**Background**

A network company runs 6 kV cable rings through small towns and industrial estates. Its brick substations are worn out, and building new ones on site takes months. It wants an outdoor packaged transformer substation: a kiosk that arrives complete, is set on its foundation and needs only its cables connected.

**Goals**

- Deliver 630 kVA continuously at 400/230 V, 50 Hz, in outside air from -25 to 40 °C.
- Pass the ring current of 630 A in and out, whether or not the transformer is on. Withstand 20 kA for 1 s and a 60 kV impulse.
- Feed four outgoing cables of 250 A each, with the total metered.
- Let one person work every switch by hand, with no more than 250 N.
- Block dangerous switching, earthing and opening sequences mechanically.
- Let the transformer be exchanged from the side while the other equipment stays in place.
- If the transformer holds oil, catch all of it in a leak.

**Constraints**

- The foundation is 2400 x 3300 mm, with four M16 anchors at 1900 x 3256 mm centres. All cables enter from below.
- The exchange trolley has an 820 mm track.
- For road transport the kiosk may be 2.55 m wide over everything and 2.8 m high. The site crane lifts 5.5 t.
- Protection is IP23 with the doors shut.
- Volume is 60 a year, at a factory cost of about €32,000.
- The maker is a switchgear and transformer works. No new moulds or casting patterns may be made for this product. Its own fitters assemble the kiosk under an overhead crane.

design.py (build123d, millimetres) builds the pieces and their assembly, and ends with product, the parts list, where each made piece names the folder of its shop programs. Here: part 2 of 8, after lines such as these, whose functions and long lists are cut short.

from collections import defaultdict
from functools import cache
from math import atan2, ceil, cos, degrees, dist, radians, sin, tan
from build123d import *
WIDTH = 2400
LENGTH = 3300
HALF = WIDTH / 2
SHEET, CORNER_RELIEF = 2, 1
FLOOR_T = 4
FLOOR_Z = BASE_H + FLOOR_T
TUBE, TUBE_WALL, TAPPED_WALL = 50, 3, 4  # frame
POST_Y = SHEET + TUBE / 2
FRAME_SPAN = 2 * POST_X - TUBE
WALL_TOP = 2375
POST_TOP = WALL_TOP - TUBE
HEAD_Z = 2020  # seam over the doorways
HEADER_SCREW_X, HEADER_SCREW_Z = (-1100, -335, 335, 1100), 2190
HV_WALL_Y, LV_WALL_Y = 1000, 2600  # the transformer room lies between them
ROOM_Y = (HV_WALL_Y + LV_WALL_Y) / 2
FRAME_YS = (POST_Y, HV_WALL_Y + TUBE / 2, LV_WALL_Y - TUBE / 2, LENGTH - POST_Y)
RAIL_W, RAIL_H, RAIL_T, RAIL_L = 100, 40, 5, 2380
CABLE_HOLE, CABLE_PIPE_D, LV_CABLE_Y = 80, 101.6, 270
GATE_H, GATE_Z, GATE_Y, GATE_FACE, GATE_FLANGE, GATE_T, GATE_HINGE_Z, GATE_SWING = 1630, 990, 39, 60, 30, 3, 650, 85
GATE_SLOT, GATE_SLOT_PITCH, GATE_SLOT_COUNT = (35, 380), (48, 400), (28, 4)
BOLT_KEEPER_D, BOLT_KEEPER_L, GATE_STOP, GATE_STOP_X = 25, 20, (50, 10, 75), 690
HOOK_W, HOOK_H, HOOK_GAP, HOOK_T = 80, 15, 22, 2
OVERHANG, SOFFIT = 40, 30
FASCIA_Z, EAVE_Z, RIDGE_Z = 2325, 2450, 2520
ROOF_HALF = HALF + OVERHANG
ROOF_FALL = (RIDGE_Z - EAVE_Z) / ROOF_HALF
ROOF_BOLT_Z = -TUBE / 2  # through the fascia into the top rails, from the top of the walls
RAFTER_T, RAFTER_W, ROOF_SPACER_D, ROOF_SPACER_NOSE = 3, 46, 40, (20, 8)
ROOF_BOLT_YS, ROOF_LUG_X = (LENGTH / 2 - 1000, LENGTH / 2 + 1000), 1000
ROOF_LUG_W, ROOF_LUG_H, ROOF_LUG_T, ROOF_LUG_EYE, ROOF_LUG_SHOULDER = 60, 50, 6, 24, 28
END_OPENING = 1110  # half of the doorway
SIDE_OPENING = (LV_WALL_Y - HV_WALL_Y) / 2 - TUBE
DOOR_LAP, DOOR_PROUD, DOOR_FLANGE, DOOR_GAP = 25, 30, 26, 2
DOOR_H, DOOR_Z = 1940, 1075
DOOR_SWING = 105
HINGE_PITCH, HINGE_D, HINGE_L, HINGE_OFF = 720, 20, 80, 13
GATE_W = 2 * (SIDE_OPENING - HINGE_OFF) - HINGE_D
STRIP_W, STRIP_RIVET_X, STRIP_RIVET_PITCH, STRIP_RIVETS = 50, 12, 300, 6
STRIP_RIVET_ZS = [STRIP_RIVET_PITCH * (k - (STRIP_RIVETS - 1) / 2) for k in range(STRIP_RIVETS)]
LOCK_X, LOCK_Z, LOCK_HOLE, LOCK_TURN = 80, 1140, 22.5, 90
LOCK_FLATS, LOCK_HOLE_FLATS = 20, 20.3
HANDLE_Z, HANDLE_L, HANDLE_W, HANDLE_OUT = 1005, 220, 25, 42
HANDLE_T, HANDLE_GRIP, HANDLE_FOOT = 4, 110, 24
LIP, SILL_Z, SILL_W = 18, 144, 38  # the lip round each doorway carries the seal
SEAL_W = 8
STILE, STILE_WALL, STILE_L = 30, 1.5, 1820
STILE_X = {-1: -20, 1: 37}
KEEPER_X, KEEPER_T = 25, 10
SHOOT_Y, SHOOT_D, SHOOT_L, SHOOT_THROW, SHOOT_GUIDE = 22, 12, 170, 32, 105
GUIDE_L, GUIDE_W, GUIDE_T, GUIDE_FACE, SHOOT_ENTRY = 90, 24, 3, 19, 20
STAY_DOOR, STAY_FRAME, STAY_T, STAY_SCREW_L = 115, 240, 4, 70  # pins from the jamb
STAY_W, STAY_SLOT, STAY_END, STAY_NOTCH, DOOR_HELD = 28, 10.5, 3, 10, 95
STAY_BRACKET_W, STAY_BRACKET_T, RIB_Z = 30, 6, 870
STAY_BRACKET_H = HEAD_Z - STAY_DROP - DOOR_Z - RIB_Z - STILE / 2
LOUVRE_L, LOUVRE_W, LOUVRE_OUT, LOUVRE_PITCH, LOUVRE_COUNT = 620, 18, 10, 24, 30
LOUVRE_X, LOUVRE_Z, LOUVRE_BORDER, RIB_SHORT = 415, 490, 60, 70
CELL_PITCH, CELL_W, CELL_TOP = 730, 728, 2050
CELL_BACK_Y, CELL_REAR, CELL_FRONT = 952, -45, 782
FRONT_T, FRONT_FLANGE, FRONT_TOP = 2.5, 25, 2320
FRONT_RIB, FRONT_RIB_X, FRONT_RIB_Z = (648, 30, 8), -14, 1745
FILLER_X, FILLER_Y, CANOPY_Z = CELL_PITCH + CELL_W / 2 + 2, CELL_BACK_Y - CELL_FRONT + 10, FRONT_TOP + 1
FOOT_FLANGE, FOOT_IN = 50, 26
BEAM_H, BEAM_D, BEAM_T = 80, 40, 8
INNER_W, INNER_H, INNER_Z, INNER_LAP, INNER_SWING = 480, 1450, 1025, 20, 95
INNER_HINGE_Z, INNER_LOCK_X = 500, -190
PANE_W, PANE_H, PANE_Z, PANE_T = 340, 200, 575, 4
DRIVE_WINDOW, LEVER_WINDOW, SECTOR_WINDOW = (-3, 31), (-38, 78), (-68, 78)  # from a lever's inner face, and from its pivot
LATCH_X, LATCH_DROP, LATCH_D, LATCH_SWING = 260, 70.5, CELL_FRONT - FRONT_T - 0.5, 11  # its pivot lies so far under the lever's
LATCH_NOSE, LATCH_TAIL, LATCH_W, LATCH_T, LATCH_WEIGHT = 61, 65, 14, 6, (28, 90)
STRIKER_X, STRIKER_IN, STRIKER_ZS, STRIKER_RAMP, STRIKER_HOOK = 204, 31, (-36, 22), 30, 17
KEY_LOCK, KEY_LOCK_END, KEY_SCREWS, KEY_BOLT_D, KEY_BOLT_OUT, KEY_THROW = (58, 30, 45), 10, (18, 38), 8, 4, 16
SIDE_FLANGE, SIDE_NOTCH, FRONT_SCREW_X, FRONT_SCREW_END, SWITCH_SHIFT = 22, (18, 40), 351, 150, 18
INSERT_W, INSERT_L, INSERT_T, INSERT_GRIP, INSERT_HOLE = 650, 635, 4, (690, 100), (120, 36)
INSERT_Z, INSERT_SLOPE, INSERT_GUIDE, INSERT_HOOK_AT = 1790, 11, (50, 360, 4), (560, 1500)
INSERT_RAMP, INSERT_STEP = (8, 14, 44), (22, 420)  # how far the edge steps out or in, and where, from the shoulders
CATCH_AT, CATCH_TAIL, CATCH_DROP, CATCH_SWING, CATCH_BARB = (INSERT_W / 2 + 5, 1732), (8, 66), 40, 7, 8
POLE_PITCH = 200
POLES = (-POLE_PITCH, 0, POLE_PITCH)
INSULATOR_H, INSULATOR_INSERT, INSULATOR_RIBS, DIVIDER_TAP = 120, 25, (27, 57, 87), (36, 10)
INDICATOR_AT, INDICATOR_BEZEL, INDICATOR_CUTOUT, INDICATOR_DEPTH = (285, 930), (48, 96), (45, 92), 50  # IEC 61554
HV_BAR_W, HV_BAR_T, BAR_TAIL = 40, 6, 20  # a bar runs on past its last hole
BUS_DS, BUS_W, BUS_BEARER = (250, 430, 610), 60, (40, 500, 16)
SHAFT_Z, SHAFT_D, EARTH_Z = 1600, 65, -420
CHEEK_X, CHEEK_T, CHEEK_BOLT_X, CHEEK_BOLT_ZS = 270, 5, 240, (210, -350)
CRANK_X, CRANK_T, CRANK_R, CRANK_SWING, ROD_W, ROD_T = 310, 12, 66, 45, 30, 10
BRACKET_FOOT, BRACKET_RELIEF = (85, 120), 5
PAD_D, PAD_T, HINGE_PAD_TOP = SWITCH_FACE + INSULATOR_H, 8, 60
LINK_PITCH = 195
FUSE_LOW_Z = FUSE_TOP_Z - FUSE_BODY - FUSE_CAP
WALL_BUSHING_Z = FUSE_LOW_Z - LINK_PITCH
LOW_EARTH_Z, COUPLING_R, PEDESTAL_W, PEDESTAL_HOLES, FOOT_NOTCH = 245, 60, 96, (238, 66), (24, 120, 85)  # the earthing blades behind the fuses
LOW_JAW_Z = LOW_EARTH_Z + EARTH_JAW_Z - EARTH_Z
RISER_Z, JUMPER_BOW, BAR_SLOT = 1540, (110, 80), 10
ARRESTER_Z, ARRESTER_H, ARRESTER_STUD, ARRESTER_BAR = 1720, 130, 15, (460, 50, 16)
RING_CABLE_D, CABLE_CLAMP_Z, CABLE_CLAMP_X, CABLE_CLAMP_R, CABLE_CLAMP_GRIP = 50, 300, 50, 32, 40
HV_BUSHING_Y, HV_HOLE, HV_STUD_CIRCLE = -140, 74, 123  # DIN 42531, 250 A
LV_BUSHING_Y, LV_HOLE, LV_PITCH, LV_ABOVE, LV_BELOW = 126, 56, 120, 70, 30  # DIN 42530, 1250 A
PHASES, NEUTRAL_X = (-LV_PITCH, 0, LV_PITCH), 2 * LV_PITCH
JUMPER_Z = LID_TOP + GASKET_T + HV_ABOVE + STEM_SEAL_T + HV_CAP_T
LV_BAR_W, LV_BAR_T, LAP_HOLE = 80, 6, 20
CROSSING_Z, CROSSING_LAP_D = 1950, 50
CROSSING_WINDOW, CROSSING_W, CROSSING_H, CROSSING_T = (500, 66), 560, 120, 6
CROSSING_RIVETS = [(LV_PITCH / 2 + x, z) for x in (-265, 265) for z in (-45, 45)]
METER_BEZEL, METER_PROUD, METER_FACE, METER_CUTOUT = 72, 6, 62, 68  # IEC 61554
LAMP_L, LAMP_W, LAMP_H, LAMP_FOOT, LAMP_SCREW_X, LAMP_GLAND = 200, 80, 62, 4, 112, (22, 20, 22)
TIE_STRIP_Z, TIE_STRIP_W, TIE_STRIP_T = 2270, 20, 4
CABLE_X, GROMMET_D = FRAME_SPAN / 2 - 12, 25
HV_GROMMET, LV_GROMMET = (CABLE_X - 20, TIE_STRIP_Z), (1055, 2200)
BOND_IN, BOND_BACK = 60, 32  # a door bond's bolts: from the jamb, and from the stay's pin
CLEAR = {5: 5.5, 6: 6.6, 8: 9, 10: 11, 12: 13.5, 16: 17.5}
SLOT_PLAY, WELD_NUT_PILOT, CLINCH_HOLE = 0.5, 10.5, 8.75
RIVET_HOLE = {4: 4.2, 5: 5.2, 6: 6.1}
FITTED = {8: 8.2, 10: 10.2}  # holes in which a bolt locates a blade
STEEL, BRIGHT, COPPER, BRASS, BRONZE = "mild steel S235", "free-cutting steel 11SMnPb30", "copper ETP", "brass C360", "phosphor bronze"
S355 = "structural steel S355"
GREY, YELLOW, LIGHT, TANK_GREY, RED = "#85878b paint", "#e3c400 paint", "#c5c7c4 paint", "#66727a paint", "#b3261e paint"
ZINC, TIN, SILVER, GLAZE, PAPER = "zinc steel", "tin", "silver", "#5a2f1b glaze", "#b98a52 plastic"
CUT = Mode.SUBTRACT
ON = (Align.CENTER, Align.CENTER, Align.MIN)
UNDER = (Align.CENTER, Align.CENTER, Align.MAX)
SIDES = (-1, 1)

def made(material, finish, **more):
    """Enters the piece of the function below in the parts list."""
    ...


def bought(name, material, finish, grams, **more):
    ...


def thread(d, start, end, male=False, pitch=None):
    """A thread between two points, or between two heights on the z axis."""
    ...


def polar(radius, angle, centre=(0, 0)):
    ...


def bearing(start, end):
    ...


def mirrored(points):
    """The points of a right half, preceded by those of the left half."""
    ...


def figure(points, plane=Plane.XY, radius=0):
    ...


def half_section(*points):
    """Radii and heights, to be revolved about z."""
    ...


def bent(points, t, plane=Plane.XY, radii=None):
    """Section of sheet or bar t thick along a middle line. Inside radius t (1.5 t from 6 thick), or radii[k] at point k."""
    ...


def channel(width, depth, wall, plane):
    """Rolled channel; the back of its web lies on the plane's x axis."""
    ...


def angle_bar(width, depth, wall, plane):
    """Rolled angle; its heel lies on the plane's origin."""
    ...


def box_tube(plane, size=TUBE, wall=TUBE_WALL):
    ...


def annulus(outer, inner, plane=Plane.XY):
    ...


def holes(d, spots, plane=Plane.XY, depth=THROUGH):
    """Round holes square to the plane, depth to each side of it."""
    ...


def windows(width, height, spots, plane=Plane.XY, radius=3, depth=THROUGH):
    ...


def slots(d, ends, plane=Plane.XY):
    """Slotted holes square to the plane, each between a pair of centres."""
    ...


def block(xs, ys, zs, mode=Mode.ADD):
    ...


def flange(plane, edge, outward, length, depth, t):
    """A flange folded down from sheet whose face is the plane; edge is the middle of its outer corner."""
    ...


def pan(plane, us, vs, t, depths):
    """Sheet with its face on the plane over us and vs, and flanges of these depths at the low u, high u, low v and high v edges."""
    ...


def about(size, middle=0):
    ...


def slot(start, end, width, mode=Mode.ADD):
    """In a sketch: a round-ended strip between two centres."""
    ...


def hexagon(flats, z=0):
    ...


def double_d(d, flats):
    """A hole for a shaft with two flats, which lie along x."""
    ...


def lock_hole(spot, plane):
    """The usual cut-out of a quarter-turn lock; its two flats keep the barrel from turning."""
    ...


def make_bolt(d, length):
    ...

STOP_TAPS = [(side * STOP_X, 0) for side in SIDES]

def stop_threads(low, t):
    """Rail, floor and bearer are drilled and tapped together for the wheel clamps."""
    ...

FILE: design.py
@bought("membrane cable grommet for a hole of 80", "rubber EPDM", "black rubber", 40)
def make_floor_grommet():
    r = CABLE_HOLE / 2
    with BuildPart() as part:
        revolve(half_section((0, 0), (r - 6, 0), (r - 6, -3), (r + 1, -3), (r + 1, 0), (r, 0), (r, FLOOR_T), (r + 6, FLOOR_T), (r + 6, FLOOR_T + 3), (r - 6, FLOOR_T + 3), (r - 6, 2), (0, 2)), Axis.Z)
    return part.part


@made(STEEL, GREY, threads=stop_threads(0, RAIL_T))
def make_transformer_rail():
    with BuildPart() as part:
        extrude(channel(RAIL_W, RAIL_H, RAIL_T, Plane.YZ), amount=RAIL_L / 2, both=True)
        holes(12, STOP_TAPS)
    return part.part


# ======== Frame and walls ========
@made(STEEL, GREY)
def make_post():
    with BuildPart() as part:
        extrude(box_tube(Plane.XY), amount=POST_TOP - FLOOR_Z)
    return part.part


def face_threads(d, xs, side=-1, wall=TAPPED_WALL):
    return [thread(d, (x, side * TUBE / 2, 0), (x, side * (TUBE / 2 - wall), 0)) for x in xs]


INNER_FACE = Plane.XZ.offset(-TUBE / 2)
LAMP_TAPS = [side * LAMP_SCREW_X for side in SIDES]


def rail(length, d, xs, lamp=False):
    """The roof's screws are tapped through both walls in one go; a rail with a lamp has its own holes in each."""
    with BuildPart() as part:
        extrude(box_tube(Plane.YZ, wall=TAPPED_WALL), amount=length / 2, both=True)
        holes(d, [(x, 0) for x in xs], Plane.XZ.offset(TUBE / 2), TAPPED_WALL if lamp else TUBE)
        if lamp:
            holes(5, [(x, 0) for x in LAMP_TAPS], INNER_FACE, TAPPED_WALL)
    return part.part


SIDE_RAIL_TAPS = [y - LENGTH / 2 for y in ROOF_BOLT_YS]


@made(STEEL, GREY, threads=face_threads(8, SIDE_RAIL_TAPS) + face_threads(8, SIDE_RAIL_TAPS, 1))
def make_side_rail():
    return rail(LENGTH - 2 * SHEET, 8, SIDE_RAIL_TAPS)


@made(STEEL, GREY, threads=face_threads(8, [0]) + face_threads(8, [0], 1) + face_threads(6, HEADER_SCREW_X, 1))
def make_cross_rail():
    with BuildPart() as part:
        add(rail(FRAME_SPAN, 8, [0]))
        holes(6, [(x, 0) for x in HEADER_SCREW_X], Plane.XZ.offset(-TUBE / 2), TAPPED_WALL)  # for the cells' canopy
    return part.part


@made(STEEL, GREY, threads=face_threads(6, HEADER_SCREW_X) + face_threads(5, LAMP_TAPS, 1))
def make_header_rail():
    return rail(FRAME_SPAN, 6, HEADER_SCREW_X, lamp=True)


def lintel_threads(opening):
    stays = [thread(8, (side * (opening - STAY_FRAME), 0, TUBE / 2 - TAPPED_WALL), (side * (opening - STAY_FRAME), 0, TUBE / 2)) for side in SIDES]
    return stays + face_threads(6, [side * (opening - BOND_IN) for side in SIDES], 1)


def lintel(length, opening, lamp=False):
    underside = Plane.XY.offset(-TUBE / 2)
    with BuildPart() as part:
        extrude(box_tube(Plane.YZ, wall=TAPPED_WALL), amount=length / 2, both=True)
        holes(SHOOT_D + 1, [(STILE_X[-1], SHOOT_Y - POST_Y)], underside, TAPPED_WALL)
        for d, depth in ((8, TUBE), (FITTED[10], TAPPED_WALL)):
            holes(d, [(side * (opening - STAY_FRAME), 0) for side in SIDES], underside, depth)
        holes(6, [(side * (opening - BOND_IN), 0) for side in SIDES], INNER_FACE, TAPPED_WALL)
        if lamp:
            holes(5, [(x, 0) for x in LAMP_TAPS], INNER_FACE, TAPPED_WALL)
    return part.part


@made(STEEL, GREY, threads=lintel_threads(END_OPENING))
def make_end_lintel():
    return lintel(FRAME_SPAN, END_OPENING)


@made(STEEL, GREY, threads=lintel_threads(SIDE_OPENING) + face_threads(5, LAMP_TAPS, 1))
def make_side_lintel():
    return lintel(2 * SIDE_OPENING, SIDE_OPENING, lamp=True)


def wall(width):
    """Runs from a doorway's edge toward +x, with the lip for the seal turned outward."""
    with BuildPart() as part:
        extrude(bent([(SHEET / 2, -LIP), (SHEET / 2, SHEET / 2), (width, SHEET / 2)], SHEET), amount=(HEAD_Z - FLOOR_Z) / 2, both=True)
    return part.part


@made(STEEL, GREY)
def make_jamb():
    return wall(HALF - END_OPENING)


@made(STEEL, GREY)
def make_hv_side_wall():
    return wall(ROOM_Y - SIDE_OPENING - SHEET)


@made(STEEL, GREY)
def make_lv_side_wall():
    return wall(LENGTH - ROOM_Y - SIDE_OPENING - SHEET)


def header(span, opening, roof_screws, screws=()):
    inside = Plane((0, SHEET, 0), x_dir=(-1, 0, 0), z_dir=(0, 1, 0))
    with BuildPart() as part:
        block(span, (0, SHEET), (0, WALL_TOP - HEAD_Z))
        flange(inside, (0, -2 * SHEET), (0, -1), 2 * opening, LIP + SHEET, SHEET)
        holes(CLEAR[8], [(x, WALL_TOP + ROOF_BOLT_Z - HEAD_Z) for x in roof_screws], Plane.XZ)
        if screws:
            holes(7, [(x, HEADER_SCREW_Z - HEAD_Z) for x in screws], Plane.XZ)
    return part.part


@made(STEEL, GREY)
def make_end_header():
    return header(about(WIDTH), END_OPENING, [0], HEADER_SCREW_X)


@made(STEEL, GREY)
def make_side_header():
    return header(about(LENGTH - 2 * SHEET, LENGTH / 2 - ROOM_Y), SIDE_OPENING, [y - ROOM_Y for y in ROOF_BOLT_YS])


LOUVRE_FIELDS = [(side * LOUVRE_X, DOOR_Z + way * LOUVRE_Z) for side in SIDES for way in SIDES]
LOUVRE_ROWS = [LOUVRE_PITCH * (k - (LOUVRE_COUNT - 1) / 2) for k in range(LOUVRE_COUNT)]


@made(STEEL, GREY)
def make_long_wall():
    """The side without doors"""
    with BuildPart() as part:
        block((0, SHEET), (SHEET, LENGTH - SHEET), (0, WALL_TOP - FLOOR_Z))
        windows(LOUVRE_L + 10, LOUVRE_COUNT * LOUVRE_PITCH + 10, [(ROOM_Y + y, z - FLOOR_Z) for y, z in LOUVRE_FIELDS], Plane.YZ)
        holes(CLEAR[8], [(y, WALL_TOP + ROOF_BOLT_Z - FLOOR_Z) for y in ROOF_BOLT_YS], Plane.YZ)
    return part.part


@made("steel DC01", GREY)
def make_louvre_panel():
    hood, spots = louvre(), [(0, y) for y in LOUVRE_ROWS]
    with BuildPart() as part:
        Box(LOUVRE_L + 2 * LOUVRE_BORDER, LOUVRE_COUNT * LOUVRE_PITCH + 2 * LOUVRE_BORDER, SHEET, align=UNDER)
        windows(LOUVRE_L, LOUVRE_W, spots, radius=0)
        with Locations(*spots):
            add(hood)
    return part.part


@made(STEEL, GREY)
def make_end_sill():
    with BuildPart() as part:
        extrude(bent([(-LIP, 0), (SILL_W, 0), (SILL_W, FLOOR_Z - SILL_Z)], SHEET, Plane.YZ), amount=END_OPENING, both=True)
        holes(SHOOT_D + 1, [(STILE_X[-1], SHOOT_Y)])
    return part.part


SILL_ZS = {"End": SILL_Z, "Side": FLOOR_Z - SHEET / 2}


@made(STEEL, GREY)
def make_side_sill():
    """Flush with the floor, so that it and its seal lie under the wheels' track."""
    with BuildPart() as part:
        block(about(2 * SIDE_OPENING), (-LIP, 0), about(SHEET))
    return part.part


@made(STEEL, GREY)
def make_bolt_keeper():
    with BuildPart() as part:
        extrude(annulus(BOLT_KEEPER_D, SHOOT_D + 1), amount=BOLT_KEEPER_L)
    return part.part


@made(STEEL, GREY)
def make_gate_stop():
    with BuildPart() as part:
        Box(*GATE_STOP, align=ON)
    return part.part


def partition_outline():
    """Notched round the side rails."""
    edge, notch, top = HALF - SHEET, FRAME_SPAN / 2 - 2, POST_TOP - FLOOR_Z
    return figure(mirrored([(edge, 0), (edge, top - 2), (notch, top - 2), (notch, top + 30)]), Plane.XZ)


RING_TAPS = [(0, side * HV_STUD_CIRCLE / 2) for side in SIDES]


@made(STEEL, GREY)
def make_hv_partition():
    centres = [(x, WALL_BUSHING_Z - FLOOR_Z) for x in POLES]
    with BuildPart() as part:
        extrude(partition_outline(), amount=SHEET)
        holes(HV_HOLE, centres, Plane.XZ)
        holes(CLEAR[8], [(x + u, z + v) for x, z in centres for u, v in RING_TAPS], Plane.XZ)
        holes(CLEAR[10], [(x, RISER_Z - FLOOR_Z) for x in POLES], Plane.XZ)
        holes(GROMMET_D, [(HV_GROMMET[0], HV_GROMMET[1] - FLOOR_Z)], Plane.XZ)
        windows(TIE_STRIP_T + 1, TIE_STRIP_W + 1, [((FRAME_SPAN - TIE_STRIP_T) / 2, TIE_STRIP_Z - FLOOR_Z)], Plane.XZ, radius=0)
    return part.part


@made(STEEL, GREY)
def make_lv_partition():
    height = CROSSING_Z + LV_BAR_T / 2 - FLOOR_Z
    with BuildPart() as part:
        extrude(partition_outline(), amount=-SHEET)
        windows(*CROSSING_WINDOW, [(LV_PITCH / 2, height)], Plane.XZ)  # one window for all four bars: no steel between phases
        holes(RIVET_HOLE[5], [(x, height + z) for x, z in CROSSING_RIVETS], Plane.XZ)
        holes(GROMMET_D, [(LV_GROMMET[0], LV_GROMMET[1] - FLOOR_Z)], Plane.XZ)
    return part.part


@made("GPO-3 laminate", "#9c2b22 plastic")
def make_crossing_plate():
    with BuildPart() as part:
        block(about(CROSSING_W, LV_PITCH / 2), about(CROSSING_H), (0, CROSSING_T))
        windows(LV_BAR_W + 6, LV_BAR_T + 6, [(x, 0) for x in (*PHASES, NEUTRAL_X)])
        holes(RIVET_HOLE[5], CROSSING_RIVETS)
    return part.part


GATE_TAPS = [(-y, GATE_Y - GATE_FACE) for y in KEY_SCREWS]


@made(STEEL, RED, threads=[thread(5, (GATE_W / 2 - GATE_T, *spot), (GATE_W / 2, *spot)) for spot in GATE_TAPS])
def make_gate():
    """A grille behind the transformer's doors: the gauges are read through it, and its key is free only when the transformer is earthed"""
    end = Plane.YZ.offset(GATE_W / 2)
    with BuildPart() as part:
        pan(Plane.XY, about(GATE_W), about(GATE_H), GATE_T, [GATE_FLANGE] * 4)
        windows(*GATE_SLOT, GridLocations(*GATE_SLOT_PITCH, *GATE_SLOT_COUNT).locations, radius=0)
        holes(KEY_BOLT_D + 1, [(0, GATE_Y - GATE_FACE)], end, GATE_T)
        holes(5, GATE_TAPS, end, GATE_T)
    return part.part


SEAL_OUTLINE = mirrored([(2, 0.4 - DOOR_PROUD), (SEAL_W / 2, 3 - DOOR_PROUD), (SEAL_W / 2, -8), (SHEET / 2, -8), (SHEET / 2, -LIP)])
SEAL_HOLLOW = mirrored([(2.5, -LIP - 8.5), (2.5, -LIP - 1.5)])


def seal(opening, low):
    """Edge trim with a hollow bulb, which the leaf squeezes by a seventh; it runs unbroken round the doorway."""
    x, high = opening + SHEET / 2, HEAD_Z - 1.5 * SHEET
    with BuildPart() as part:
        with BuildLine(Plane.XZ) as edge:
            Polyline((0, low), (x, low), (x, high), (-x, high), (-x, low), close=True)
        with BuildSketch(Plane((0, 0, low), x_dir=(0, 0, -1), z_dir=(1, 0, 0))):
            Polygon(*SEAL_OUTLINE, align=None)
            Polygon(*SEAL_HOLLOW, align=None, mode=CUT)
        sweep(path=edge.wire(), transition=Transition.RIGHT)
    return part.part


@bought("EPDM edge seal with bulb, sold by the metre, 8.2 m, corners mitred and bonded", "rubber EPDM", "black rubber", 950)
def make_end_seal():
    return seal(END_OPENING, SILL_ZS["End"])


@bought("EPDM edge seal with bulb, sold by the metre, 6.8 m, corners mitred and bonded", "rubber EPDM", "black rubber", 780)
def make_side_seal():
    return seal(SIDE_OPENING, SILL_ZS["Side"])


# ======== Roof; z = 0 is the top of the walls ========
def roof_top(x):
    return RIDGE_Z - WALL_TOP - abs(x) * ROOF_FALL


def roof_sheet(start, end):
    """Both slopes and fascias in one fold; air leaves between the soffit and the wall."""
    x, soffit = ROOF_HALF - SHEET / 2, FASCIA_Z - WALL_TOP + SHEET / 2
    line = mirrored([(0, roof_top(0) - SHEET / 2), (x, roof_top(x) - SHEET / 2), (x, soffit), (ROOF_HALF - SOFFIT, soffit)])
    with BuildPart() as part:
        extrude(bent(line, SHEET, Plane.XZ), amount=start - end)
        for y in ROOF_BOLT_YS:
            if start < y < end:
                holes(CLEAR[8], [(y - start, ROOF_BOLT_Z)], Plane.YZ)
    return part.part


@made(STEEL, GREY)
def make_hv_roof_sheet():
    return roof_sheet(SHEET - OVERHANG, FRAME_YS[1])


@made(STEEL, GREY)
def make_middle_roof_sheet():
    return roof_sheet(FRAME_YS[1], FRAME_YS[2])


@made(STEEL, GREY)
def make_lv_roof_sheet():
    return roof_sheet(FRAME_YS[2], LENGTH + OVERHANG - SHEET)


@made(STEEL, GREY)
def make_gable():
    low, soffit = FASCIA_Z - WALL_TOP, ROOF_HALF - SOFFIT - 2
    with BuildPart() as part:
        with BuildSketch(Plane.XZ):
            Polygon(*mirrored([(0, roof_top(0)), (ROOF_HALF, roof_top(ROOF_HALF)), (ROOF_HALF, low), (soffit + SHEET, low), (soffit + SHEET, low + 3 * SHEET)]), align=None)
        extrude(amount=-SHEET)
        flange(Plane.XZ, (0, low), (0, -1), 2 * soffit, SOFFIT, SHEET)
        holes(CLEAR[8], [(0, ROOF_BOLT_Z)], Plane.XZ)
    return part.part


@made(STEEL, GREY)
def make_roof_spacer():
    """Welded behind the fascia. Its cone rides over the wall's top edge and springs the fascia out; wall and rail are drilled and tapped through it with the roof in place.
    The roof screw clamps its bare end to a bare spot on the wall, which earths the roof"""
    (nose, lead), r, bore, length = ROOF_SPACER_NOSE, ROOF_SPACER_D / 2, CLEAR[8] / 2, OVERHANG - SHEET
    with BuildPart() as part:
        revolve(half_section((bore, 0), (nose / 2, 0), (r, lead), (r, length), (bore, length)), Axis.Z)
    return part.part


@made(STEEL, GREY)
def make_rafter():
    end, face = HALF - SHEET, Plane.XZ.offset(RAFTER_W / 2)
    with BuildPart() as part:
        with BuildSketch(face):
            Polygon(*mirrored([(0, roof_top(0) - SHEET), (end, roof_top(end) - SHEET), (end, 2 * RAFTER_T)]), align=None)
        extrude(amount=-RAFTER_T)
        flange(face, (0, 0), (0, -1), 2 * end, RAFTER_W, RAFTER_T)
    return part.part


@made(STEEL, GREY)
def make_roof_lug():
    """Lifts the roof alone"""
    half, eye = ROOF_LUG_W / 2, ROOF_LUG_EYE / 2
    with BuildPart() as part:
        with BuildSketch(Plane.XZ):
            Polygon((-half, half * ROOF_FALL), (half, -half * ROOF_FALL), *mirrored([(eye, ROOF_LUG_H), (half, ROOF_LUG_SHOULDER)])[::-1], align=None)
            with Locations((0, ROOF_LUG_H / 2)):
                Circle(eye, mode=CUT)
        extrude(amount=ROOF_LUG_T / 2, both=True)
    return part.part


# ======== Outer doors ========
DOOR_FACE = Plane.XZ.offset(DOOR_PROUD)


@cache
def louvre():
    """A punched hood, open along its lower edge."""
    end, edge = LOUVRE_L / 2, LOUVRE_W / 2
    with BuildPart() as form:
        extrude(figure([(-edge, -SHEET), (edge, -SHEET), (edge, 0), (-edge, LOUVRE_OUT)], Plane.YZ), amount=end, both=True)
        extrude(figure(mirrored([(end, -SHEET), (end, 0), (end - LOUVRE_OUT, LOUVRE_OUT)]), Plane.XZ), amount=edge, both=True, mode=Mode.INTERSECT)
        add(form.part.moved(Pos(Z=-SHEET)), mode=CUT)
    return form.part


def leaf(opening, side, louvred):
    """A pan flanged at the top, the bottom and the hinge side. The right leaf (side 1) takes the lock and the cover strip."""
    span, hood = sorted((side * DOOR_GAP, side * (opening + DOOR_LAP))), louvre()
    with BuildPart() as part:
        pan(DOOR_FACE, span, about(DOOR_H), SHEET, (DOOR_FLANGE * (side < 0), DOOR_FLANGE * (side > 0), DOOR_FLANGE, DOOR_FLANGE))
        if side > 0:
            lock_hole((LOCK_X, LOCK_Z - DOOR_Z), DOOR_FACE)
            holes(RIVET_HOLE[5], [(STRIP_RIVET_X, z) for z in STRIP_RIVET_ZS], DOOR_FACE)
        if louvred:
            spots = [(side * LOUVRE_X, way * LOUVRE_Z + z) for way in SIDES for z in LOUVRE_ROWS]
            windows(LOUVRE_L, LOUVRE_W, spots, DOOR_FACE, radius=0)
            with Locations(DOOR_FACE), Locations(*spots):
                add(hood)
    return part.part


@made(STEEL, YELLOW)
def make_left_end_leaf():
    return leaf(END_OPENING, -1, False)


@made(STEEL, YELLOW)
def make_right_end_leaf():
    return leaf(END_OPENING, 1, False)


@made("steel DC01", YELLOW)
def make_left_side_leaf():
    return leaf(SIDE_OPENING, -1, True)


@made("steel DC01", YELLOW)
def make_right_side_leaf():
    return leaf(SIDE_OPENING, 1, True)


def stiffener(length):
    with BuildPart() as part:
        extrude(box_tube(Plane.XY, STILE, STILE_WALL), amount=length)
    return part.part


@made(STEEL, YELLOW)
def make_door_stile():
    return stiffener(STILE_L)


@made(STEEL, YELLOW)
def make_end_door_rib():
    return stiffener(END_OPENING - RIB_SHORT)


@made(STEEL, YELLOW)
def make_side_door_rib():
    return stiffener(SIDE_OPENING - RIB_SHORT)


@made(STEEL, YELLOW)
def make_cover_strip():
    with BuildPart() as part:
        with BuildSketch(Plane.XZ):
            RectangleRounded(STRIP_W, DOOR_H, 2)
        extrude(amount=SHEET)
        holes(RIVET_HOLE[5], [(STRIP_RIVET_X, z) for z in STRIP_RIVET_ZS], Plane.XZ)
    return part.part


@made(STEEL, YELLOW)
def make_door_handle():
    """A bow of flat bar, welded on by its feet."""
    end, foot = HANDLE_L / 2, HANDLE_T / 2
    with BuildPart() as part:
        extrude(bent(mirrored([(HANDLE_GRIP / 2, HANDLE_OUT - foot), (end - HANDLE_FOOT, foot), (end, foot)]), HANDLE_T, Plane.YZ), amount=HANDLE_W / 2, both=True)
    return part.part


HINGE = "weld-on hinge 20 x 80, 90 kg a pair"


@bought(HINGE, STEEL, GREY, 125)
def make_hinge_pin():
    r, low = HINGE_D / 2, -HINGE_L / 2
    with BuildPart() as part:
        revolve(half_section((0, low), (r - 2, low), (r, low + 2), (r, 0), (6, 0), (6, 27), (5, 28), (0, 28)), Axis.Z)
        block(about(16), (0, r), (low + 2, 0))  # the land that is welded to the wall
    return part.part


@bought(HINGE, STEEL, YELLOW, 65)
def make_hinge_socket():
    """Drop section: its tail, toward -x, is welded to the leaf."""
    with BuildPart() as part:
        with BuildSketch():
            Circle(HINGE_D / 2 - 1)
            Polygon((-4, -8), (-4, 8), (-HINGE_OFF, 6), (-HINGE_OFF, -6), align=None)
        extrude(amount=HINGE_L / 2)
        Cylinder(6.1, 30, align=ON, mode=CUT)
    return part.part


LOCK = "quarter-turn cabinet lock 22, key insert"
LOCK_GRIP, LOCK_CAM_T = DOOR_PROUD + 2.6, 4


@bought(LOCK, "zinc die-cast", "chrome", 70, threads=[thread(22, 0, -20, True, 1.5)])
def make_lock_barrel():
    with BuildPart() as part:
        revolve(half_section((8.6, 4), (12, 4), (14, 2), (14, 0), (11, 0), (11, 0.1 - LOCK_GRIP), (7.1, 0.1 - LOCK_GRIP), (7.1, -8), (8.6, -8)), Axis.Z)
        for side in SIDES:
            block(about(LOCK_HOLE), (side * LOCK_FLATS / 2, side * LOCK_FLATS), (-LOCK_GRIP, 0), CUT)
    return part.part


@bought(LOCK, "steel", ZINC, 10, threads=[thread(22, 0, 5, pitch=1.5)])
def make_lock_nut():
    with BuildPart() as part:
        extrude(hexagon(27), amount=5)
        Hole(11)
    return part.part


@bought(LOCK, "steel", "blackened steel", 40, threads=[thread(6, -LOCK_GRIP - LOCK_CAM_T, 10 - LOCK_GRIP)])
def make_lock_plug():
    with BuildPart() as part:
        revolve(half_section((0, 3), (8.5, 3), (8.5, -7.9), (7, -7.9), (7, -LOCK_GRIP - LOCK_CAM_T), (3, -LOCK_GRIP - LOCK_CAM_T), (3, 10 - LOCK_GRIP), (0, 10 - LOCK_GRIP)), Axis.Z)
        block(about(2.5), about(9), (-5, 3), CUT)  # keyway
        for side in SIDES:
            block(about(20), (side * 5, side * 10), (-LOCK_GRIP - LOCK_CAM_T, -LOCK_GRIP), CUT)
    return part.part


def lock_cam(reach):
    with BuildPart() as part:
        with BuildSketch():
            slot((0, 0), (12 - reach, 0), 24)
            add(double_d(14, 10), mode=CUT)
        extrude(amount=LOCK_CAM_T)
    return part.part


@made(S355, ZINC)
def make_lock_cam():
    return lock_cam(LOCK_X + 30)


@made(STEEL, YELLOW)
def make_cam_keeper():
    """A hook on the right stile. The cam swings up into it and is borne there, close to the left stile."""
    gap = LOCK_CAM_T + 1.2
    with BuildPart() as part:
        extrude(figure([(0, 12.2), (gap, 12.2), (gap, -6), (gap + 3, -14), (gap + 11, -14), (gap + 11, 25), (gap, 45), (0, 45)]), amount=KEEPER_T)
    return part.part


@bought(LOCK, "steel", ZINC, 40, threads=[thread(6, LOCK_CAM_T, LOCK_CAM_T - 12, True)])
def make_lock_tongue():
    """The lock's own short cam, with its screw."""
    cam, screw = lock_cam(45), make_bolt(6, 12)
    with BuildPart() as part:
        add(cam)
        with Locations((0, 0, LOCK_CAM_T)):
            add(screw)
    return part.part


@made(BRIGHT, ZINC, threads=[thread(6, (0, -SHOOT_D / 2, SHOOT_THROW / 2), (0, SHOOT_D / 2, SHOOT_THROW / 2))])
def make_shoot_bolt():
    r, tail = SHOOT_D / 2, SHOOT_GUIDE - SHOOT_L
    with BuildPart() as part:
        revolve(half_section((0, tail), (r - 1, tail), (r, tail + 1), (r, SHOOT_GUIDE - 4), (r - 2, SHOOT_GUIDE), (0, SHOOT_GUIDE)), Axis.Z)
        holes(6, [(0, SHOOT_THROW / 2)], Plane.XZ)
    return part.part


@made(STEEL, YELLOW)
def make_shoot_guide():
    """The thumb screw runs in the slot, stops at its ends and clamps on the web."""
    stile, web, ear = SHEET - SHOOT_Y, GUIDE_FACE - GUIDE_T / 2, GUIDE_L / 2
    with BuildPart() as part:
        extrude(bent([(stile, -ear), (web, -ear), (web, ear), (stile, ear)], GUIDE_T, Plane.YZ), amount=GUIDE_W / 2, both=True)
        holes(SHOOT_D + 0.5, [(0, 0)])
        with BuildSketch(Plane.XZ):
            slot(*[(0, z) for z in about(SHOOT_THROW - SLOT_PLAY)], 6 + SLOT_PLAY)
        extrude(amount=-GUIDE_FACE - 1, mode=CUT)
    return part.part


def stay_reach(swing=DOOR_SWING):
    """Between the stay's two pins when the leaf is open so far."""
    hinge, pin = (DOOR_LAP + HINGE_OFF, -HINGE_D / 2), (-STAY_DOOR, POST_Y)
    return dist(polar(dist(hinge, pin), bearing(hinge, pin) + swing, hinge), (-STAY_FRAME, POST_Y))


@made(S355, ZINC)
def make_door_stay():
    """The slot runs on the screw in the lintel, and its end stops the leaf. Pushed aside a little before that, the notch takes the screw and holds the leaf against wind."""
    notch = [(stay_reach(DOOR_HELD), y) for y in (0, STAY_NOTCH)]
    with BuildPart() as part:
        with BuildSketch():
            slot((0, 0), (stay_reach() + STAY_END, 0), STAY_W)
            slot(*notch, STAY_W + STAY_NOTCH)
            slot((STAY_FRAME - STAY_DOOR - 5, 0), (stay_reach() - SLOT_PLAY / 2, 0), STAY_SLOT, CUT)
            slot(*notch, STAY_SLOT, CUT)
            Circle(RIVET_HOLE[6] / 2 + 0.1, mode=CUT)
        extrude(amount=STAY_T)
    return part.part


@made(STEEL, YELLOW, threads=[thread(6, (0, -BOND_BACK, -STAY_BRACKET_T), (0, -BOND_BACK, 0))])
def make_stay_bracket():
    back, top, half = SHEET - DOOR_PROUD - POST_Y + STAY_BRACKET_T / 2, -STAY_BRACKET_T / 2, STAY_BRACKET_W / 2
    with BuildPart() as part:
        extrude(bent([(back, -STAY_BRACKET_H), (back, top), (half, top)], STAY_BRACKET_T, Plane.YZ), amount=half, both=True)
        holes(RIVET_HOLE[6], [(0, 0)])
        holes(6, [(0, -BOND_BACK)])
    return part.part


# ======== Cell and board fronts; y = 0 is the front's face ========
def front_openings(*drives):
    """The doorway, and for each drive (side, height, window) the slot that its crank and rod pass."""
    windows(INNER_W - 2 * INNER_LAP, INNER_H - 2 * INNER_LAP, [(0, INNER_Z - FLOOR_Z)], Plane.XZ)
    near, far = DRIVE_WINDOW
    for side, z, (low, high) in drives:
        windows(far - near, high - low, [(side * (CRANK_X + (near + far) / 2), z + (low + high) / 2 - FLOOR_Z)], Plane.XZ)


CELL_MIDDLE, LATCH_Z = (CELL_TOP + FLOOR_Z) / 2, SHAFT_Z + EARTH_Z - LATCH_DROP
CORNER_SCREWS = [(side * FRONT_SCREW_X, z) for side in SIDES for z in (FLOOR_Z + FRONT_SCREW_END, CELL_TOP - FRONT_SCREW_END)]
FOOT_SCREWS = [(side * FRONT_SCREW_X, z) for side, level in zip(SIDES, (0, EARTH_Z)) for z in about(sum(BRACKET_FOOT), SHAFT_Z + level)]


@made(STEEL, LIGHT)
def make_cell_front():
    """Screwed to the sides at its corners and through the lever brackets' feet. The raised main lever bars the slot for the insert plate."""
    with BuildPart() as part:
        pan(Plane.XZ, about(CELL_W), (0, FRONT_TOP - FLOOR_Z), FRONT_T, (0, 0, 0, FRONT_FLANGE))
        front_openings((1, SHAFT_Z, LEVER_WINDOW), (-1, SHAFT_Z + EARTH_Z, SECTOR_WINDOW))
        slots(2 * INSERT_T, [[(x, INSERT_Z + INSERT_T / 2 - FLOOR_Z) for x in about(INSERT_W + INSERT_RAMP[0] - 5, -INSERT_RAMP[0] / 2)]], Plane.XZ)
        windows(*INDICATOR_CUTOUT, [(-INDICATOR_AT[0], INDICATOR_AT[1] - FLOOR_Z)], Plane.XZ, radius=0)
        holes(CLEAR[6], [(-x, z - FLOOR_Z) for x, z in CORNER_SCREWS + FOOT_SCREWS], Plane.XZ)
        holes(RIVET_HOLE[6], [(-x, z - FLOOR_Z) for x, z in ((LATCH_X, LATCH_Z), CATCH_AT)], Plane.XZ)
    return part.part


@made(STEEL, LIGHT)
def make_front_rib():
    """Between doorway and slot; it keeps the main lever's bracket from twisting the front."""
    with BuildPart() as part:
        Box(*FRONT_RIB)
    return part.part


def inner_door(glazed):
    with BuildPart() as part:
        pan(DOOR_FACE, about(INNER_W), about(INNER_H), SHEET, [DOOR_FLANGE] * 4)
        lock_hole((INNER_LOCK_X, 0), DOOR_FACE)
        if glazed:
            windows(PANE_W - 2 * INNER_LAP, PANE_H - 2 * INNER_LAP, [(0, PANE_Z)], DOOR_FACE, radius=15)
    return part.part


@made(STEEL, LIGHT)
def make_cell_door():
    return inner_door(True)


@made("PC", "clear")
def make_cell_pane():
    with BuildPart() as part:
        Box(PANE_W, PANE_H, PANE_T, align=ON)
        fillet(part.edges().filter_by(Axis.Z), 10)
    return part.part

@made(S355, ZINC)
def make_door_latch():
    """Rocks behind the front. Its nose can rise only into the earthing lever's notch, with the cell earthed; only then does its tail free the striker.
    While the door is open at all, its weight keeps the nose there, and the cell stays earthed."""
    with BuildPart() as part:
        with BuildSketch():
            Circle(LATCH_W)
            with Locations(((LATCH_NOSE - LATCH_TAIL) / 2, 0)):
                Rectangle(LATCH_NOSE + LATCH_TAIL, LATCH_W)
            with Locations((INNER_W / 2 - INNER_LAP + LATCH_WEIGHT[0] / 2 + 4 - LATCH_X, 0)):
                RectangleRounded(*LATCH_WEIGHT, 6)
        extrude(amount=LATCH_T)
        holes(RIVET_HOLE[6] + 0.2, [(0, 0)])
    return part.part


@made(STEEL, LIGHT)
def make_door_striker():
    """Its slanted slot takes the latch's tail, whose face is at x = 0; the closing door lifts the tail on the ramp."""
    (low, high), fall, door = STRIKER_ZS, tan(radians(STRIKER_RAMP)), CELL_FRONT + DOOR_PROUD - SHEET - LATCH_D
    seat, roof, crest = -LATCH_W / 2, LATCH_W / 2 + 2.5, -2
    hook = roof - STRIKER_HOOK * fall
    jaws = [(-STRIKER_IN, hook), (crest - LATCH_T - STRIKER_HOOK, hook), (crest - LATCH_T, roof), (3, roof), (3, seat), (crest, seat), (-STRIKER_IN, seat - (STRIKER_IN + crest) * fall)]
    with BuildPart() as part:
        extrude(figure([(-STRIKER_IN, low), (door, low), (door, high), (-STRIKER_IN, high), *jaws]), amount=LATCH_T)
        fillet(part.edges().filter_by(Axis.Z).group_by(Axis.X)[0], 2)
    return part.part


KEY_INTERLOCK = "trapped-key bolt interlock, bolt 8, throw 16; two locks share one key, which comes out only with the bolt thrown"
KEY_COLLAR_Z, KEY_COLLAR, KEY_X, KEY_BIT = 9 - KEY_LOCK[2], (12, 3), sum(KEY_SCREWS) / 2, (2.5, 9)


@bought(KEY_INTERLOCK, "brass", "chrome", 520)
def make_key_lock():
    """The bolt leaves the face on which it is screwed down, z = 0; the key goes in at +y."""
    (length, width, depth), (collar_d, collar_t) = KEY_LOCK, KEY_COLLAR
    with BuildPart() as part:
        block((-KEY_LOCK_END, length - KEY_LOCK_END), about(width), (-depth, 0))
        fillet(part.edges().filter_by(Axis.Z), 3)
        holes(CLEAR[5], [(x, 0) for x in KEY_SCREWS])
        holes(KEY_BOLT_D + 0.2, [(0, 0)], depth=-KEY_COLLAR_Z)
        holes(collar_d + 0.4, [(0, 0)], Plane.XY.offset(KEY_COLLAR_Z + (KEY_THROW + collar_t) / 2), (KEY_THROW + collar_t) / 2)
        block(about(KEY_BIT[0], KEY_X), (-width / 4, width / 2), about(KEY_BIT[1], -depth / 2), CUT)
    return part.part


@bought(KEY_INTERLOCK, "brass", "chrome", 520)
def make_release_lock():
    """The other hand, keyed to the main breaker. It bolts the transformer's earthing lever up, so that cell and gate stay shut while the low-voltage side could feed back."""
    lock = make_key_lock()
    with BuildPart() as part:
        mirror(lock, Plane.XZ)
    return part.part


@bought(KEY_INTERLOCK, "stainless steel", "steel", 18)
def make_key_bolt():
    with BuildPart() as part:
        with Locations((0, 0, KEY_COLLAR_Z)):
            Cylinder(KEY_BOLT_D / 2, KEY_BOLT_OUT - KEY_COLLAR_Z, align=ON)
            Cylinder(KEY_COLLAR[0] / 2, KEY_COLLAR[1], align=ON)
        chamfer(part.edges().sort_by(Axis.Z)[-1], 1)
    return part.part


@bought(KEY_INTERLOCK, "brass", "brass", 16)
def make_interlock_key():
    _, width, depth = KEY_LOCK
    with BuildPart() as part:
        block(about(KEY_BIT[0], KEY_X), (-width / 4, width), about(KEY_BIT[1], -depth / 2))
        with Locations(Plane.YZ.offset(KEY_X)), Locations((width, -depth / 2)):
            Cylinder(12, KEY_BIT[0])
    return part.part


@made("GPO-3 laminate", "#9c2b22 plastic")
def make_insert_plate():
    """One for each cell. Pushed through the front into the open switch, it shuts off the live jaws and busbars. Only as it goes home does the ramp on one edge lift the catch
    that holds the door. The step in the other edge, borne by the guide, stops the charging arm 75 degrees short of dead centre. It hangs by its hand hole, y = 0."""
    (width, grip), (proud, crest, foot), (inset, step), edge = INSERT_GRIP, INSERT_RAMP, INSERT_STEP, INSERT_W / 2
    ramp = [(edge + proud, 0), (edge + proud, -crest), (edge, -foot), (edge, -INSERT_L)]
    stop = [(inset - edge, -INSERT_L), (inset - edge, -step), (-edge, -step), (-edge, 0)]
    outline = [*mirrored([(width / 2, grip), (width / 2, 0)]), *ramp, *stop]
    with BuildPart() as part:
        extrude(figure([(x, y - (INSERT_HOLE[1] + grip) / 2) for x, y in outline], radius=4), amount=INSERT_T / 2, both=True)
        windows(*INSERT_HOLE, [(0, -INSERT_HOLE[1] / 2)], radius=12)
    return part.part


@made(S355, ZINC)
def make_plate_catch():
    """Rocks behind the front. By its weight its arm lies in the door's hook, and its heel on the side's flange, until the insert plate pushes its tail aside."""
    (width, top), heel, tip = CATCH_TAIL, CELL_W / 2 - SIDE_FLANGE - CATCH_AT[0], STRIKER_X - LATCH_T - CATCH_AT[0]
    with BuildPart() as part:
        block(about(width), (0, top), (0, LATCH_T))
        block((tip, heel), about(LATCH_W, -CATCH_DROP), (0, LATCH_T))
        with BuildSketch():
            slot((0, 0), (0, LATCH_W / 2 - CATCH_DROP), 20)
        extrude(amount=LATCH_T)
        holes(RIVET_HOLE[6] + 0.2, [(0, 0)])
    return part.part


@made(STEEL, LIGHT)
def make_door_hook():
    """Passes under the plate catch, whose face is at x = 0, and rises behind it."""
    door, barb = CELL_FRONT + DOOR_PROUD - SHEET - LATCH_D, -LATCH_T - 1.5
    with BuildPart() as part:
        extrude(figure([(-STRIKER_IN, -20), (door, -20), (door, -1), (barb, -1), (barb, CATCH_BARB), (barb - 5, CATCH_BARB), (-STRIKER_IN, -3)]), amount=LATCH_T)
        fillet(part.edges().filter_by(Axis.Z).group_by(Axis.X)[0], 2)
    return part.part


@made(STEEL, LIGHT)
def make_insert_guide():
    with BuildPart() as part:
        Box(*INSERT_GUIDE, align=UNDER)
    return part.part


@made(STEEL, YELLOW)
def make_insert_hook():
    leg = (HOOK_GAP + HOOK_T) / 2
    with BuildPart() as part:
        extrude(bent(mirrored([(leg, -HOOK_T / 2), (leg, HOOK_H)]), HOOK_T, Plane.YZ), amount=HOOK_W / 2, both=True)
    return part.part


# ======== HV cells ========
@made(STEEL, LIGHT)
def make_cell_side():
    """The same piece on both sides, turned over. The earth crank's bolt passes the notch in front as the switch is drawn out, and the lower earthing shaft the one in the foot as the cell is set down."""
    face, levels = Plane.XZ.offset(-CELL_FRONT), {side * (z - CELL_MIDDLE) for _, z in CORNER_SCREWS + FOOT_SCREWS for side in SIDES}
    with BuildPart() as part:
        pan(Plane.YZ, (CELL_REAR, CELL_FRONT - FRONT_T), about(CELL_TOP - FLOOR_Z), SHEET, (25, SIDE_FLANGE, FOOT_FLANGE, FOOT_FLANGE))
        holes(14, [(-FOOT_IN, d) for d in BUS_DS])
        windows(2 * FOOT_NOTCH[0], FOOT_NOTCH[1], [(-FOOT_FLANGE, FOOT_NOTCH[2])])
        holes(CLINCH_HOLE, [(FRONT_SCREW_X - CELL_W / 2, z) for z in sorted(levels)], face, FRONT_FLANGE)
        windows(*SIDE_NOTCH, [(-SIDE_FLANGE, side * (SHAFT_Z + EARTH_Z - CELL_MIDDLE)) for side in SIDES], face, depth=FRONT_FLANGE)
    return part.part


@made(STEEL, GREY)
def make_left_filler():
    """Welded to floor and wall, it shuts the gap beside the cell row, through which the busbars could be reached."""
    wall, fold, edge = FILLER_X + SHEET - HALF, CELL_TOP - FLOOR_Z, 2 * SHEET + CORNER_RELIEF
    with BuildPart() as part:
        pan(Plane.XZ, (wall, 0), (0, fold), SHEET, (0, FRONT_FLANGE, FRONT_FLANGE, 0))
        block((wall, -edge), (0, SHEET), (fold, fold + 2 * SHEET))
        block((wall, 0), (0, SHEET), (fold + 2 * SHEET, CANOPY_Z - FLOOR_Z))
    return part.part


@made(STEEL, GREY)
def make_right_filler():
    """The lamp's cable and its tie strip pass through it."""
    filler = make_left_filler()
    with BuildPart() as part:
        mirror(filler, Plane.YZ)
        holes(GROMMET_D, [(HV_GROMMET[0] - FILLER_X, HV_GROMMET[1] - FLOOR_Z)], Plane.XZ)
        windows(TIE_STRIP_T + 1, TIE_STRIP_W + 1, [((FRAME_SPAN - TIE_STRIP_T) / 2 - FILLER_X, TIE_STRIP_Z - FLOOR_Z)], Plane.XZ, radius=0)
    return part.part


@made(STEEL, GREY)
def make_cell_canopy():
    """Screwed to the rail over the doorway, it lies over the fronts and the fillers. It parts the operator from the busbars, and from the gas of an arc."""
    face, floor = SHEET + TUBE + SHEET / 2, SHEET / 2
    with BuildPart() as part:
        extrude(bent([(face, WALL_TOP - 2 * TAPPED_WALL - CANOPY_Z), (face, floor), (CELL_BACK_Y - CELL_FRONT + FRONT_FLANGE, floor)], SHEET, Plane.YZ), amount=FRAME_SPAN / 2 - SHEET, both=True)
        holes(CLEAR[8], [(x, WALL_TOP - TUBE / 2 - CANOPY_Z) for x in HEADER_SCREW_X], Plane.XZ)
        holes(CLEAR[12], [(0, WALL_TOP + ROOF_BOLT_Z - CANOPY_Z)], Plane.XZ)
    return part.part


BEAM_TAPS = ((12, -CHEEK_BOLT_X), (8, CABLE_CLAMP_X), (12, CHEEK_BOLT_X))


@made(STEEL, LIGHT, threads=[thread(d, (x, 0, 0), (x, -BEAM_T, 0)) for d, x in BEAM_TAPS])
def make_cell_beam():
    with BuildPart() as part:
        extrude(angle_bar(BEAM_H, BEAM_D, BEAM_T, Plane((0, 0, -BEAM_H / 2), x_dir=(0, 0, 1), z_dir=(1, 0, 0))), amount=CELL_W / 2 - SHEET, both=True)
        holes(CLEAR[10], [(x, 0) for x in POLES], Plane.XZ)
        for d, x in BEAM_TAPS:
            holes(d, [(x, 0)], Plane.XZ)
    return part.part


def sheds(core, rim, heights):
    return [p for z in heights for p in ((core, z - 8), (rim, z - 4), (rim, z + 4), (core, z + 12))]


POST_THREADS = [thread(10, 0, INSULATOR_INSERT), thread(10, INSULATOR_H, INSULATOR_H - INSULATOR_INSERT)]


def ribbed_post(core, rim):
    ribs = [p for z in INSULATOR_RIBS for p in ((core, z - 8), (rim - 2, z - 4), (rim, z), (rim - 2, z + 4), (core, z + 12))]
    with BuildPart() as part:
        revolve(half_section((0, 0), (core + 3, 0), *ribs, (core, INSULATOR_H), (0, INSULATOR_H)), Axis.Z)
        for z in (0, INSULATOR_H):
            holes(10, [(0, 0)], Plane.XY.offset(z), INSULATOR_INSERT)
    return part.part


@bought("indoor post insulator 7.2 kV, 4 kN, 120 high, M10 inserts, IEC 60273", "porcelain", GLAZE, 950, threads=POST_THREADS)
def make_post_insulator():
    return ribbed_post(27, 41)


@bought("indoor post insulator 7.2 kV with capacitive divider 20 pF, 4 kN, 120 high, M10 inserts", "cast epoxy", "#8a3b22 plastic", 850, threads=POST_THREADS)
def make_divider_insulator():
    reach, height = DIVIDER_TAP
    with BuildPart() as part:
        add(make_post_insulator())
        block(about(12), (reach / 2, reach), about(10, height))
    return part.part


@bought("voltage presence indicator 3 to 7.2 kV, three lamps and test sockets, self-powered, panel 96 x 48, IEC 62271-206", "PC V0", "black plastic", 150)
def make_voltage_indicator():
    """Under the earthing lever: it shows the cable, or the transformer, dead before that is earthed."""
    (width, height), face = INDICATOR_CUTOUT, Plane.XY.offset(METER_PROUD)
    with BuildPart() as part:
        Box(*INDICATOR_BEZEL, METER_PROUD, align=ON)
        fillet(part.edges().filter_by(Axis.Z), 2)
        Box(width - 0.4, height - 0.4, INDICATOR_DEPTH, align=UNDER)
        for side in SIDES:  # its clips
            extrude(figure([(side * (width / 2 + 0.5), -FRONT_T - 0.1), (side * (width / 2 - 1), -FRONT_T - 0.1), (side * (width / 2 - 1), -20)], Plane.XZ), amount=10, both=True)
        holes(6, [(-9, y) for y in (-10, 10, 30)], face, 1)
        holes(4, [(9, y) for y in (-30, -10, 10, 30)], face, 15)
    return part.part


def flat_bar(span, spots, width=HV_BAR_W, t=HV_BAR_T, hole=CLEAR[12]):
    with BuildPart() as part:
        with BuildSketch():
            with Locations((sum(span) / 2, 0)):
                RectangleRounded(span[1] - span[0], width, 5)
        extrude(amount=t)
        holes(hole, [(x, 0) for x in spots])
    return part.part


def link_bar(length):
    return flat_bar((-BAR_TAIL, length + BAR_TAIL), (0, length))


BUS_POSTS = [(side * (CELL_W / 2 - FOOT_IN), d) for d in BUS_DS for side in SIDES]


@made(STEEL, LIGHT)
def make_bus_bearer():
    """Welded under a side's top flange, it takes the posts' moment in a short circuit."""
    with BuildPart() as part:
        Box(*BUS_BEARER, align=UNDER)
        holes(CLEAR[10], [(0, d - BUS_DS[1]) for d in BUS_DS])
    return part.part


def busbar(shift):
    return flat_bar(about(2 * CELL_PITCH + HV_BAR_W, shift), [k * CELL_PITCH + shift for k in (-1, 0, 1)] + [x for x, _ in BUS_POSTS[:2]], BUS_W)


@made(COPPER, TIN)
def make_outer_busbar():
    return busbar(POLE_PITCH)


@made(COPPER, TIN)
def make_middle_busbar():
    return busbar(0)


LOW_JAW_X = FUSE_LOW_Z - LOW_JAW_Z


@made(COPPER, TIN, threads=[thread(8, (LOW_JAW_X, 0, 0), (LOW_JAW_X, 0, PAD_T))])
def make_fuse_link_bar():
    """From the lower clip to the wall bushing, and on to the jaw that earths the transformer whether or not the fuse is there."""
    with BuildPart() as part:
        add(flat_bar((-BAR_TAIL, LOW_JAW_X + BAR_TAIL + 5), (0, LINK_PITCH), t=PAD_T))
        holes(8, [(LOW_JAW_X, 0)])
    return part.part


@bought("one-hole cable cleat for 46 to 51, hole 11, IEC 61914", "PA6 V0", "black plastic", 120)
def make_cable_cleat():
    """Carries the ring cable under its termination; the bolt draws the slit shut."""
    r, half, end = CABLE_CLAMP_R, 22, CABLE_CLAMP_X + 16
    with BuildPart() as part:
        with BuildSketch(Plane.XZ):
            add(figure([(-r / 2, 0), (end, 0), (end, CABLE_CLAMP_GRIP), (-r / 2, CABLE_CLAMP_GRIP)], radius=2))
            with Locations((0, r)):
                Circle(r - 1)
                Circle(RING_CABLE_D / 2, mode=CUT)
        extrude(amount=half, both=True)
        block((0, end), about(2 * half), about(2, r - 6), CUT)
        holes(CLEAR[10], [(CABLE_CLAMP_X, 0)])
    return part.part


@made(COPPER, TIN)
def make_riser_bar():
    return link_bar(RISER_Z - WALL_BUSHING_Z)


@made(COPPER, TIN)
def make_hv_jumper():
    """The slots take up where the transformer stands, and the bow gives as it warms."""
    reach, top = ROOM_Y + HV_BUSHING_Y - HV_WALL_Y - INSULATOR_H - HV_BAR_T, JUMPER_Z - RISER_Z + HV_BAR_T / 2
    (half, rise), middle = JUMPER_BOW, reach / 2
    line = [(HV_BAR_T / 2, -BAR_TAIL - BAR_SLOT / 2), (HV_BAR_T / 2, top), (middle - half, top), (middle, top + rise), (middle + half, top), (reach + BAR_TAIL + BAR_SLOT / 2, top)]
    with BuildPart() as part:
        extrude(bent(line, HV_BAR_T, Plane.YZ), amount=HV_BAR_W / 2, both=True)
        slots(CLEAR[10], [[(0, z) for z in about(BAR_SLOT)]], Plane.XZ)
        slots(CLEAR[12], [[(0, y) for y in about(BAR_SLOT, reach)]])
    return part.part


@bought("metal-oxide surge arrester 6 kV, 10 kA, polymer housing, stud M12, terminal M10", "silicone HTV", "#7c8794 plastic", 900,
        threads=[thread(12, 0, -ARRESTER_STUD, True), thread(10, ARRESTER_H, ARRESTER_H - INSULATOR_INSERT)])
def make_surge_arrester():
    skirts = [p for z in range(25, ARRESTER_H - 10, 20) for p in ((24, z - 3), (46, z - 1), (46, z + 1), (24, z + 3))]
    with BuildPart() as part:
        revolve(half_section((0, -ARRESTER_STUD), (6, -ARRESTER_STUD), (6, 0), (24, 0), *skirts, (24, ARRESTER_H), (0, ARRESTER_H)), Axis.Z)
        holes(10, [(0, 0)], Plane.XY.offset(ARRESTER_H), INSULATOR_INSERT)
    return part.part


@made(STEEL, GREY, threads=[thread(12, (x, 0, 0), (x, 0, ARRESTER_BAR[2])) for x in POLES])
def make_arrester_bar():
    """Welded on the partition; the arresters' seats stay bare, and are their earth."""
    with BuildPart() as part:
        Box(*ARRESTER_BAR, align=ON)
        holes(12, [(x, 0) for x in POLES])
    return part.part
